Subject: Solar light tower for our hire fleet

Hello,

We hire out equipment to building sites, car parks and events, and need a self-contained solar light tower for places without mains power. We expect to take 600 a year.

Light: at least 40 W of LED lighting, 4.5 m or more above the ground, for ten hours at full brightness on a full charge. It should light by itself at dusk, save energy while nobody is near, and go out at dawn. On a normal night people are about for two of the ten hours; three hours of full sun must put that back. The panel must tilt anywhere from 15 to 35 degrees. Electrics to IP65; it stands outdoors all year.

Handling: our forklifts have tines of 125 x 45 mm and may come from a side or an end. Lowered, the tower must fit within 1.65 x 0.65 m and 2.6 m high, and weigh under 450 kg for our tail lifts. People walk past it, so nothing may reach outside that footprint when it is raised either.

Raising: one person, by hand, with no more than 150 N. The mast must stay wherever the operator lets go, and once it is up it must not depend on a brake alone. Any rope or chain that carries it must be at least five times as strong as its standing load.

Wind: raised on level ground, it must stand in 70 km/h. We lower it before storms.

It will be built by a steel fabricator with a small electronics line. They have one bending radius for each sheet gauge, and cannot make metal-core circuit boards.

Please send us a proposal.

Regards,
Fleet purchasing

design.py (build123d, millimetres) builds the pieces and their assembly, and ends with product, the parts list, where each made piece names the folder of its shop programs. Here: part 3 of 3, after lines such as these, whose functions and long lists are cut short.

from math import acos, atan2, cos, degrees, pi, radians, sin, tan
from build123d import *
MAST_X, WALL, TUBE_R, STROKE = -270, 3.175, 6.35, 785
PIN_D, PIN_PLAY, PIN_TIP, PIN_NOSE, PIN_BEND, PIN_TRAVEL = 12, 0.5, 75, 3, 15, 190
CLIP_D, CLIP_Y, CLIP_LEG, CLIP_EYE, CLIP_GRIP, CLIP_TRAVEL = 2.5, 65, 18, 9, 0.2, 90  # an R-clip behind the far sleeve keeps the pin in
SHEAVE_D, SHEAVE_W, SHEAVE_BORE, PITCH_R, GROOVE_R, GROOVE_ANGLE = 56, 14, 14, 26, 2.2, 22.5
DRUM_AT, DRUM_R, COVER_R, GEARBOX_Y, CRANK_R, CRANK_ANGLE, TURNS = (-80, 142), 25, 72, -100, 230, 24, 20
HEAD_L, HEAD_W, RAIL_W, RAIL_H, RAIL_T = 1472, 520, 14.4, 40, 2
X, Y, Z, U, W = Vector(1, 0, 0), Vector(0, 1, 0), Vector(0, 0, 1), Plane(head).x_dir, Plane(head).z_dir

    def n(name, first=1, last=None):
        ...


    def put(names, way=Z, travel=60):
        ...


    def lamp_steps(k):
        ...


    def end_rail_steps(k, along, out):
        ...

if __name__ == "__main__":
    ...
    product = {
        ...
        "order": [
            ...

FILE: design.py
            *[{"group": f"lamp {k}", "steps": lamp_steps(k)} for k in (1, 2)],

            {"group": "carrier", "steps": [
                {"put": n("Carrier")}, put(n("Saddle nut", 1, 4) + n("Lamp nut", 1, 8), W), put(n("Grommet"), W),
                put(["Near saddle-1", "Far saddle-1"], -W), put(n("Saddle washer", 1, 4), -W, 120), put(n("Saddle bolt", 1, 4), -W, 120),
                put(["@lamp 1"], -W), put(["@lamp 2"], -W), put(n("Lamp screw", 1, 8), -W)]},
            {"group": "tub", "steps": [{"put": n("Battery tub")}, put(n("Switch seal"), -W), put(n("Main switch"), -W), put(n("Switch nut"), W, 80)]},
            {"group": "battery box", "steps": [
                {"put": n("Lid")}, put(n("Lid nut", 1, 10) + n("Strap stud", 1, 4) + n("Standoff", 1, 4), W), put(n("Elbow gland", 1, 4) + n("Breather"), W), put(n("Gland nut", 1, 5), -W),
                put(n("Controller"), -W), put(n("Controller screw", 1, 4), -W), put(n("Battery pad", 1, 2), -W), put(n("Battery"), -W),
                put(n("Battery strap", 1, 2), -W, 70), put(n("Strap nut", 1, 4), -W, 80)]},
            *[{"group": f"side rail {k}", "steps": [{"put": n("Side rail", k)}] + [put(n("Slot nut", j), U, HEAD_L) for j in range(k, 15, 2)]} for k in (1, 2)],
            {"group": "end rail 1", "steps": end_rail_steps(1, Y, -U)}, {"group": "end rail 2", "steps": end_rail_steps(2, -Y, U)},
            {"group": "head", "steps": [
                {"put": n("Panel backsheet") + n("Panel cell", 1, 36) + n("Panel glass")}, put(["@side rail 1"], -Y), put(["@side rail 2"], Y),
                put(["@end rail 1"], -U, 80), put(["@end rail 2"], U, 80), put(n("Key screw", 1) + n("Key screw", 4), Y, 20), put(n("Key screw", 2, 3), -Y, 20),
                put(["@carrier"], -W), put(["@battery box"], -W), put(n("Tie bar", 1, 2), -W), put(n("Rail washer", 1, 14), -W), put(n("Rail screw", 1, 14), -W)]},
            put(["@head"], W, 150),
            *[step for k, s in ((1, -1), (2, 1)) for step in (
                put(n("Pivot bolt", k) + n("Clamp bolt", k), Y * s, 30), put(n("Clamp washer", k), Y * -s, 22), put(n("Pivot nut", k) + n("Clamp nut", k), Y * -s, 22))],
            {"put": n("Cable socket", 3), "path": [Z * 12, X * 120]},
            # The tub is shut last, when all cables are on their terminals
            put(n("Tub gasket"), -W, 70), put(["@tub"], -W, 80), {"put": n("Tub screw", 1, 10), "path": [W * -90, U * -400]},
        ],
        "show": [{"move": {"pin clip": CLIP_TRAVEL}, "seconds": 0.3}, {"move": {"lock pin": PIN_TRAVEL}, "seconds": 0.6},
                 {"move": {"crank": 360 * TURNS, **{f"sheave {k}": degrees(STROKE / PITCH_R) for k in (1, 2, 3, 4)}}, "seconds": 4, "steady": True}, {"light": True, "seconds": 1.2}],
        "spec": {"size": [1500, 580, 2360], "grams": 400000, "volts": 12.8, "watts": 50, "ip": 65, "run_hours": 11.5,  # the controller holds 2.7 A in each lamp, at about 9.3 V
                 "loads": [{"on": "Panel glass-1", "newtons": 275, "way": -W}],
                 "work": [{"drive": "crank", "by": "arm", "out": "lift 2", "travel": STROKE}]},
    }
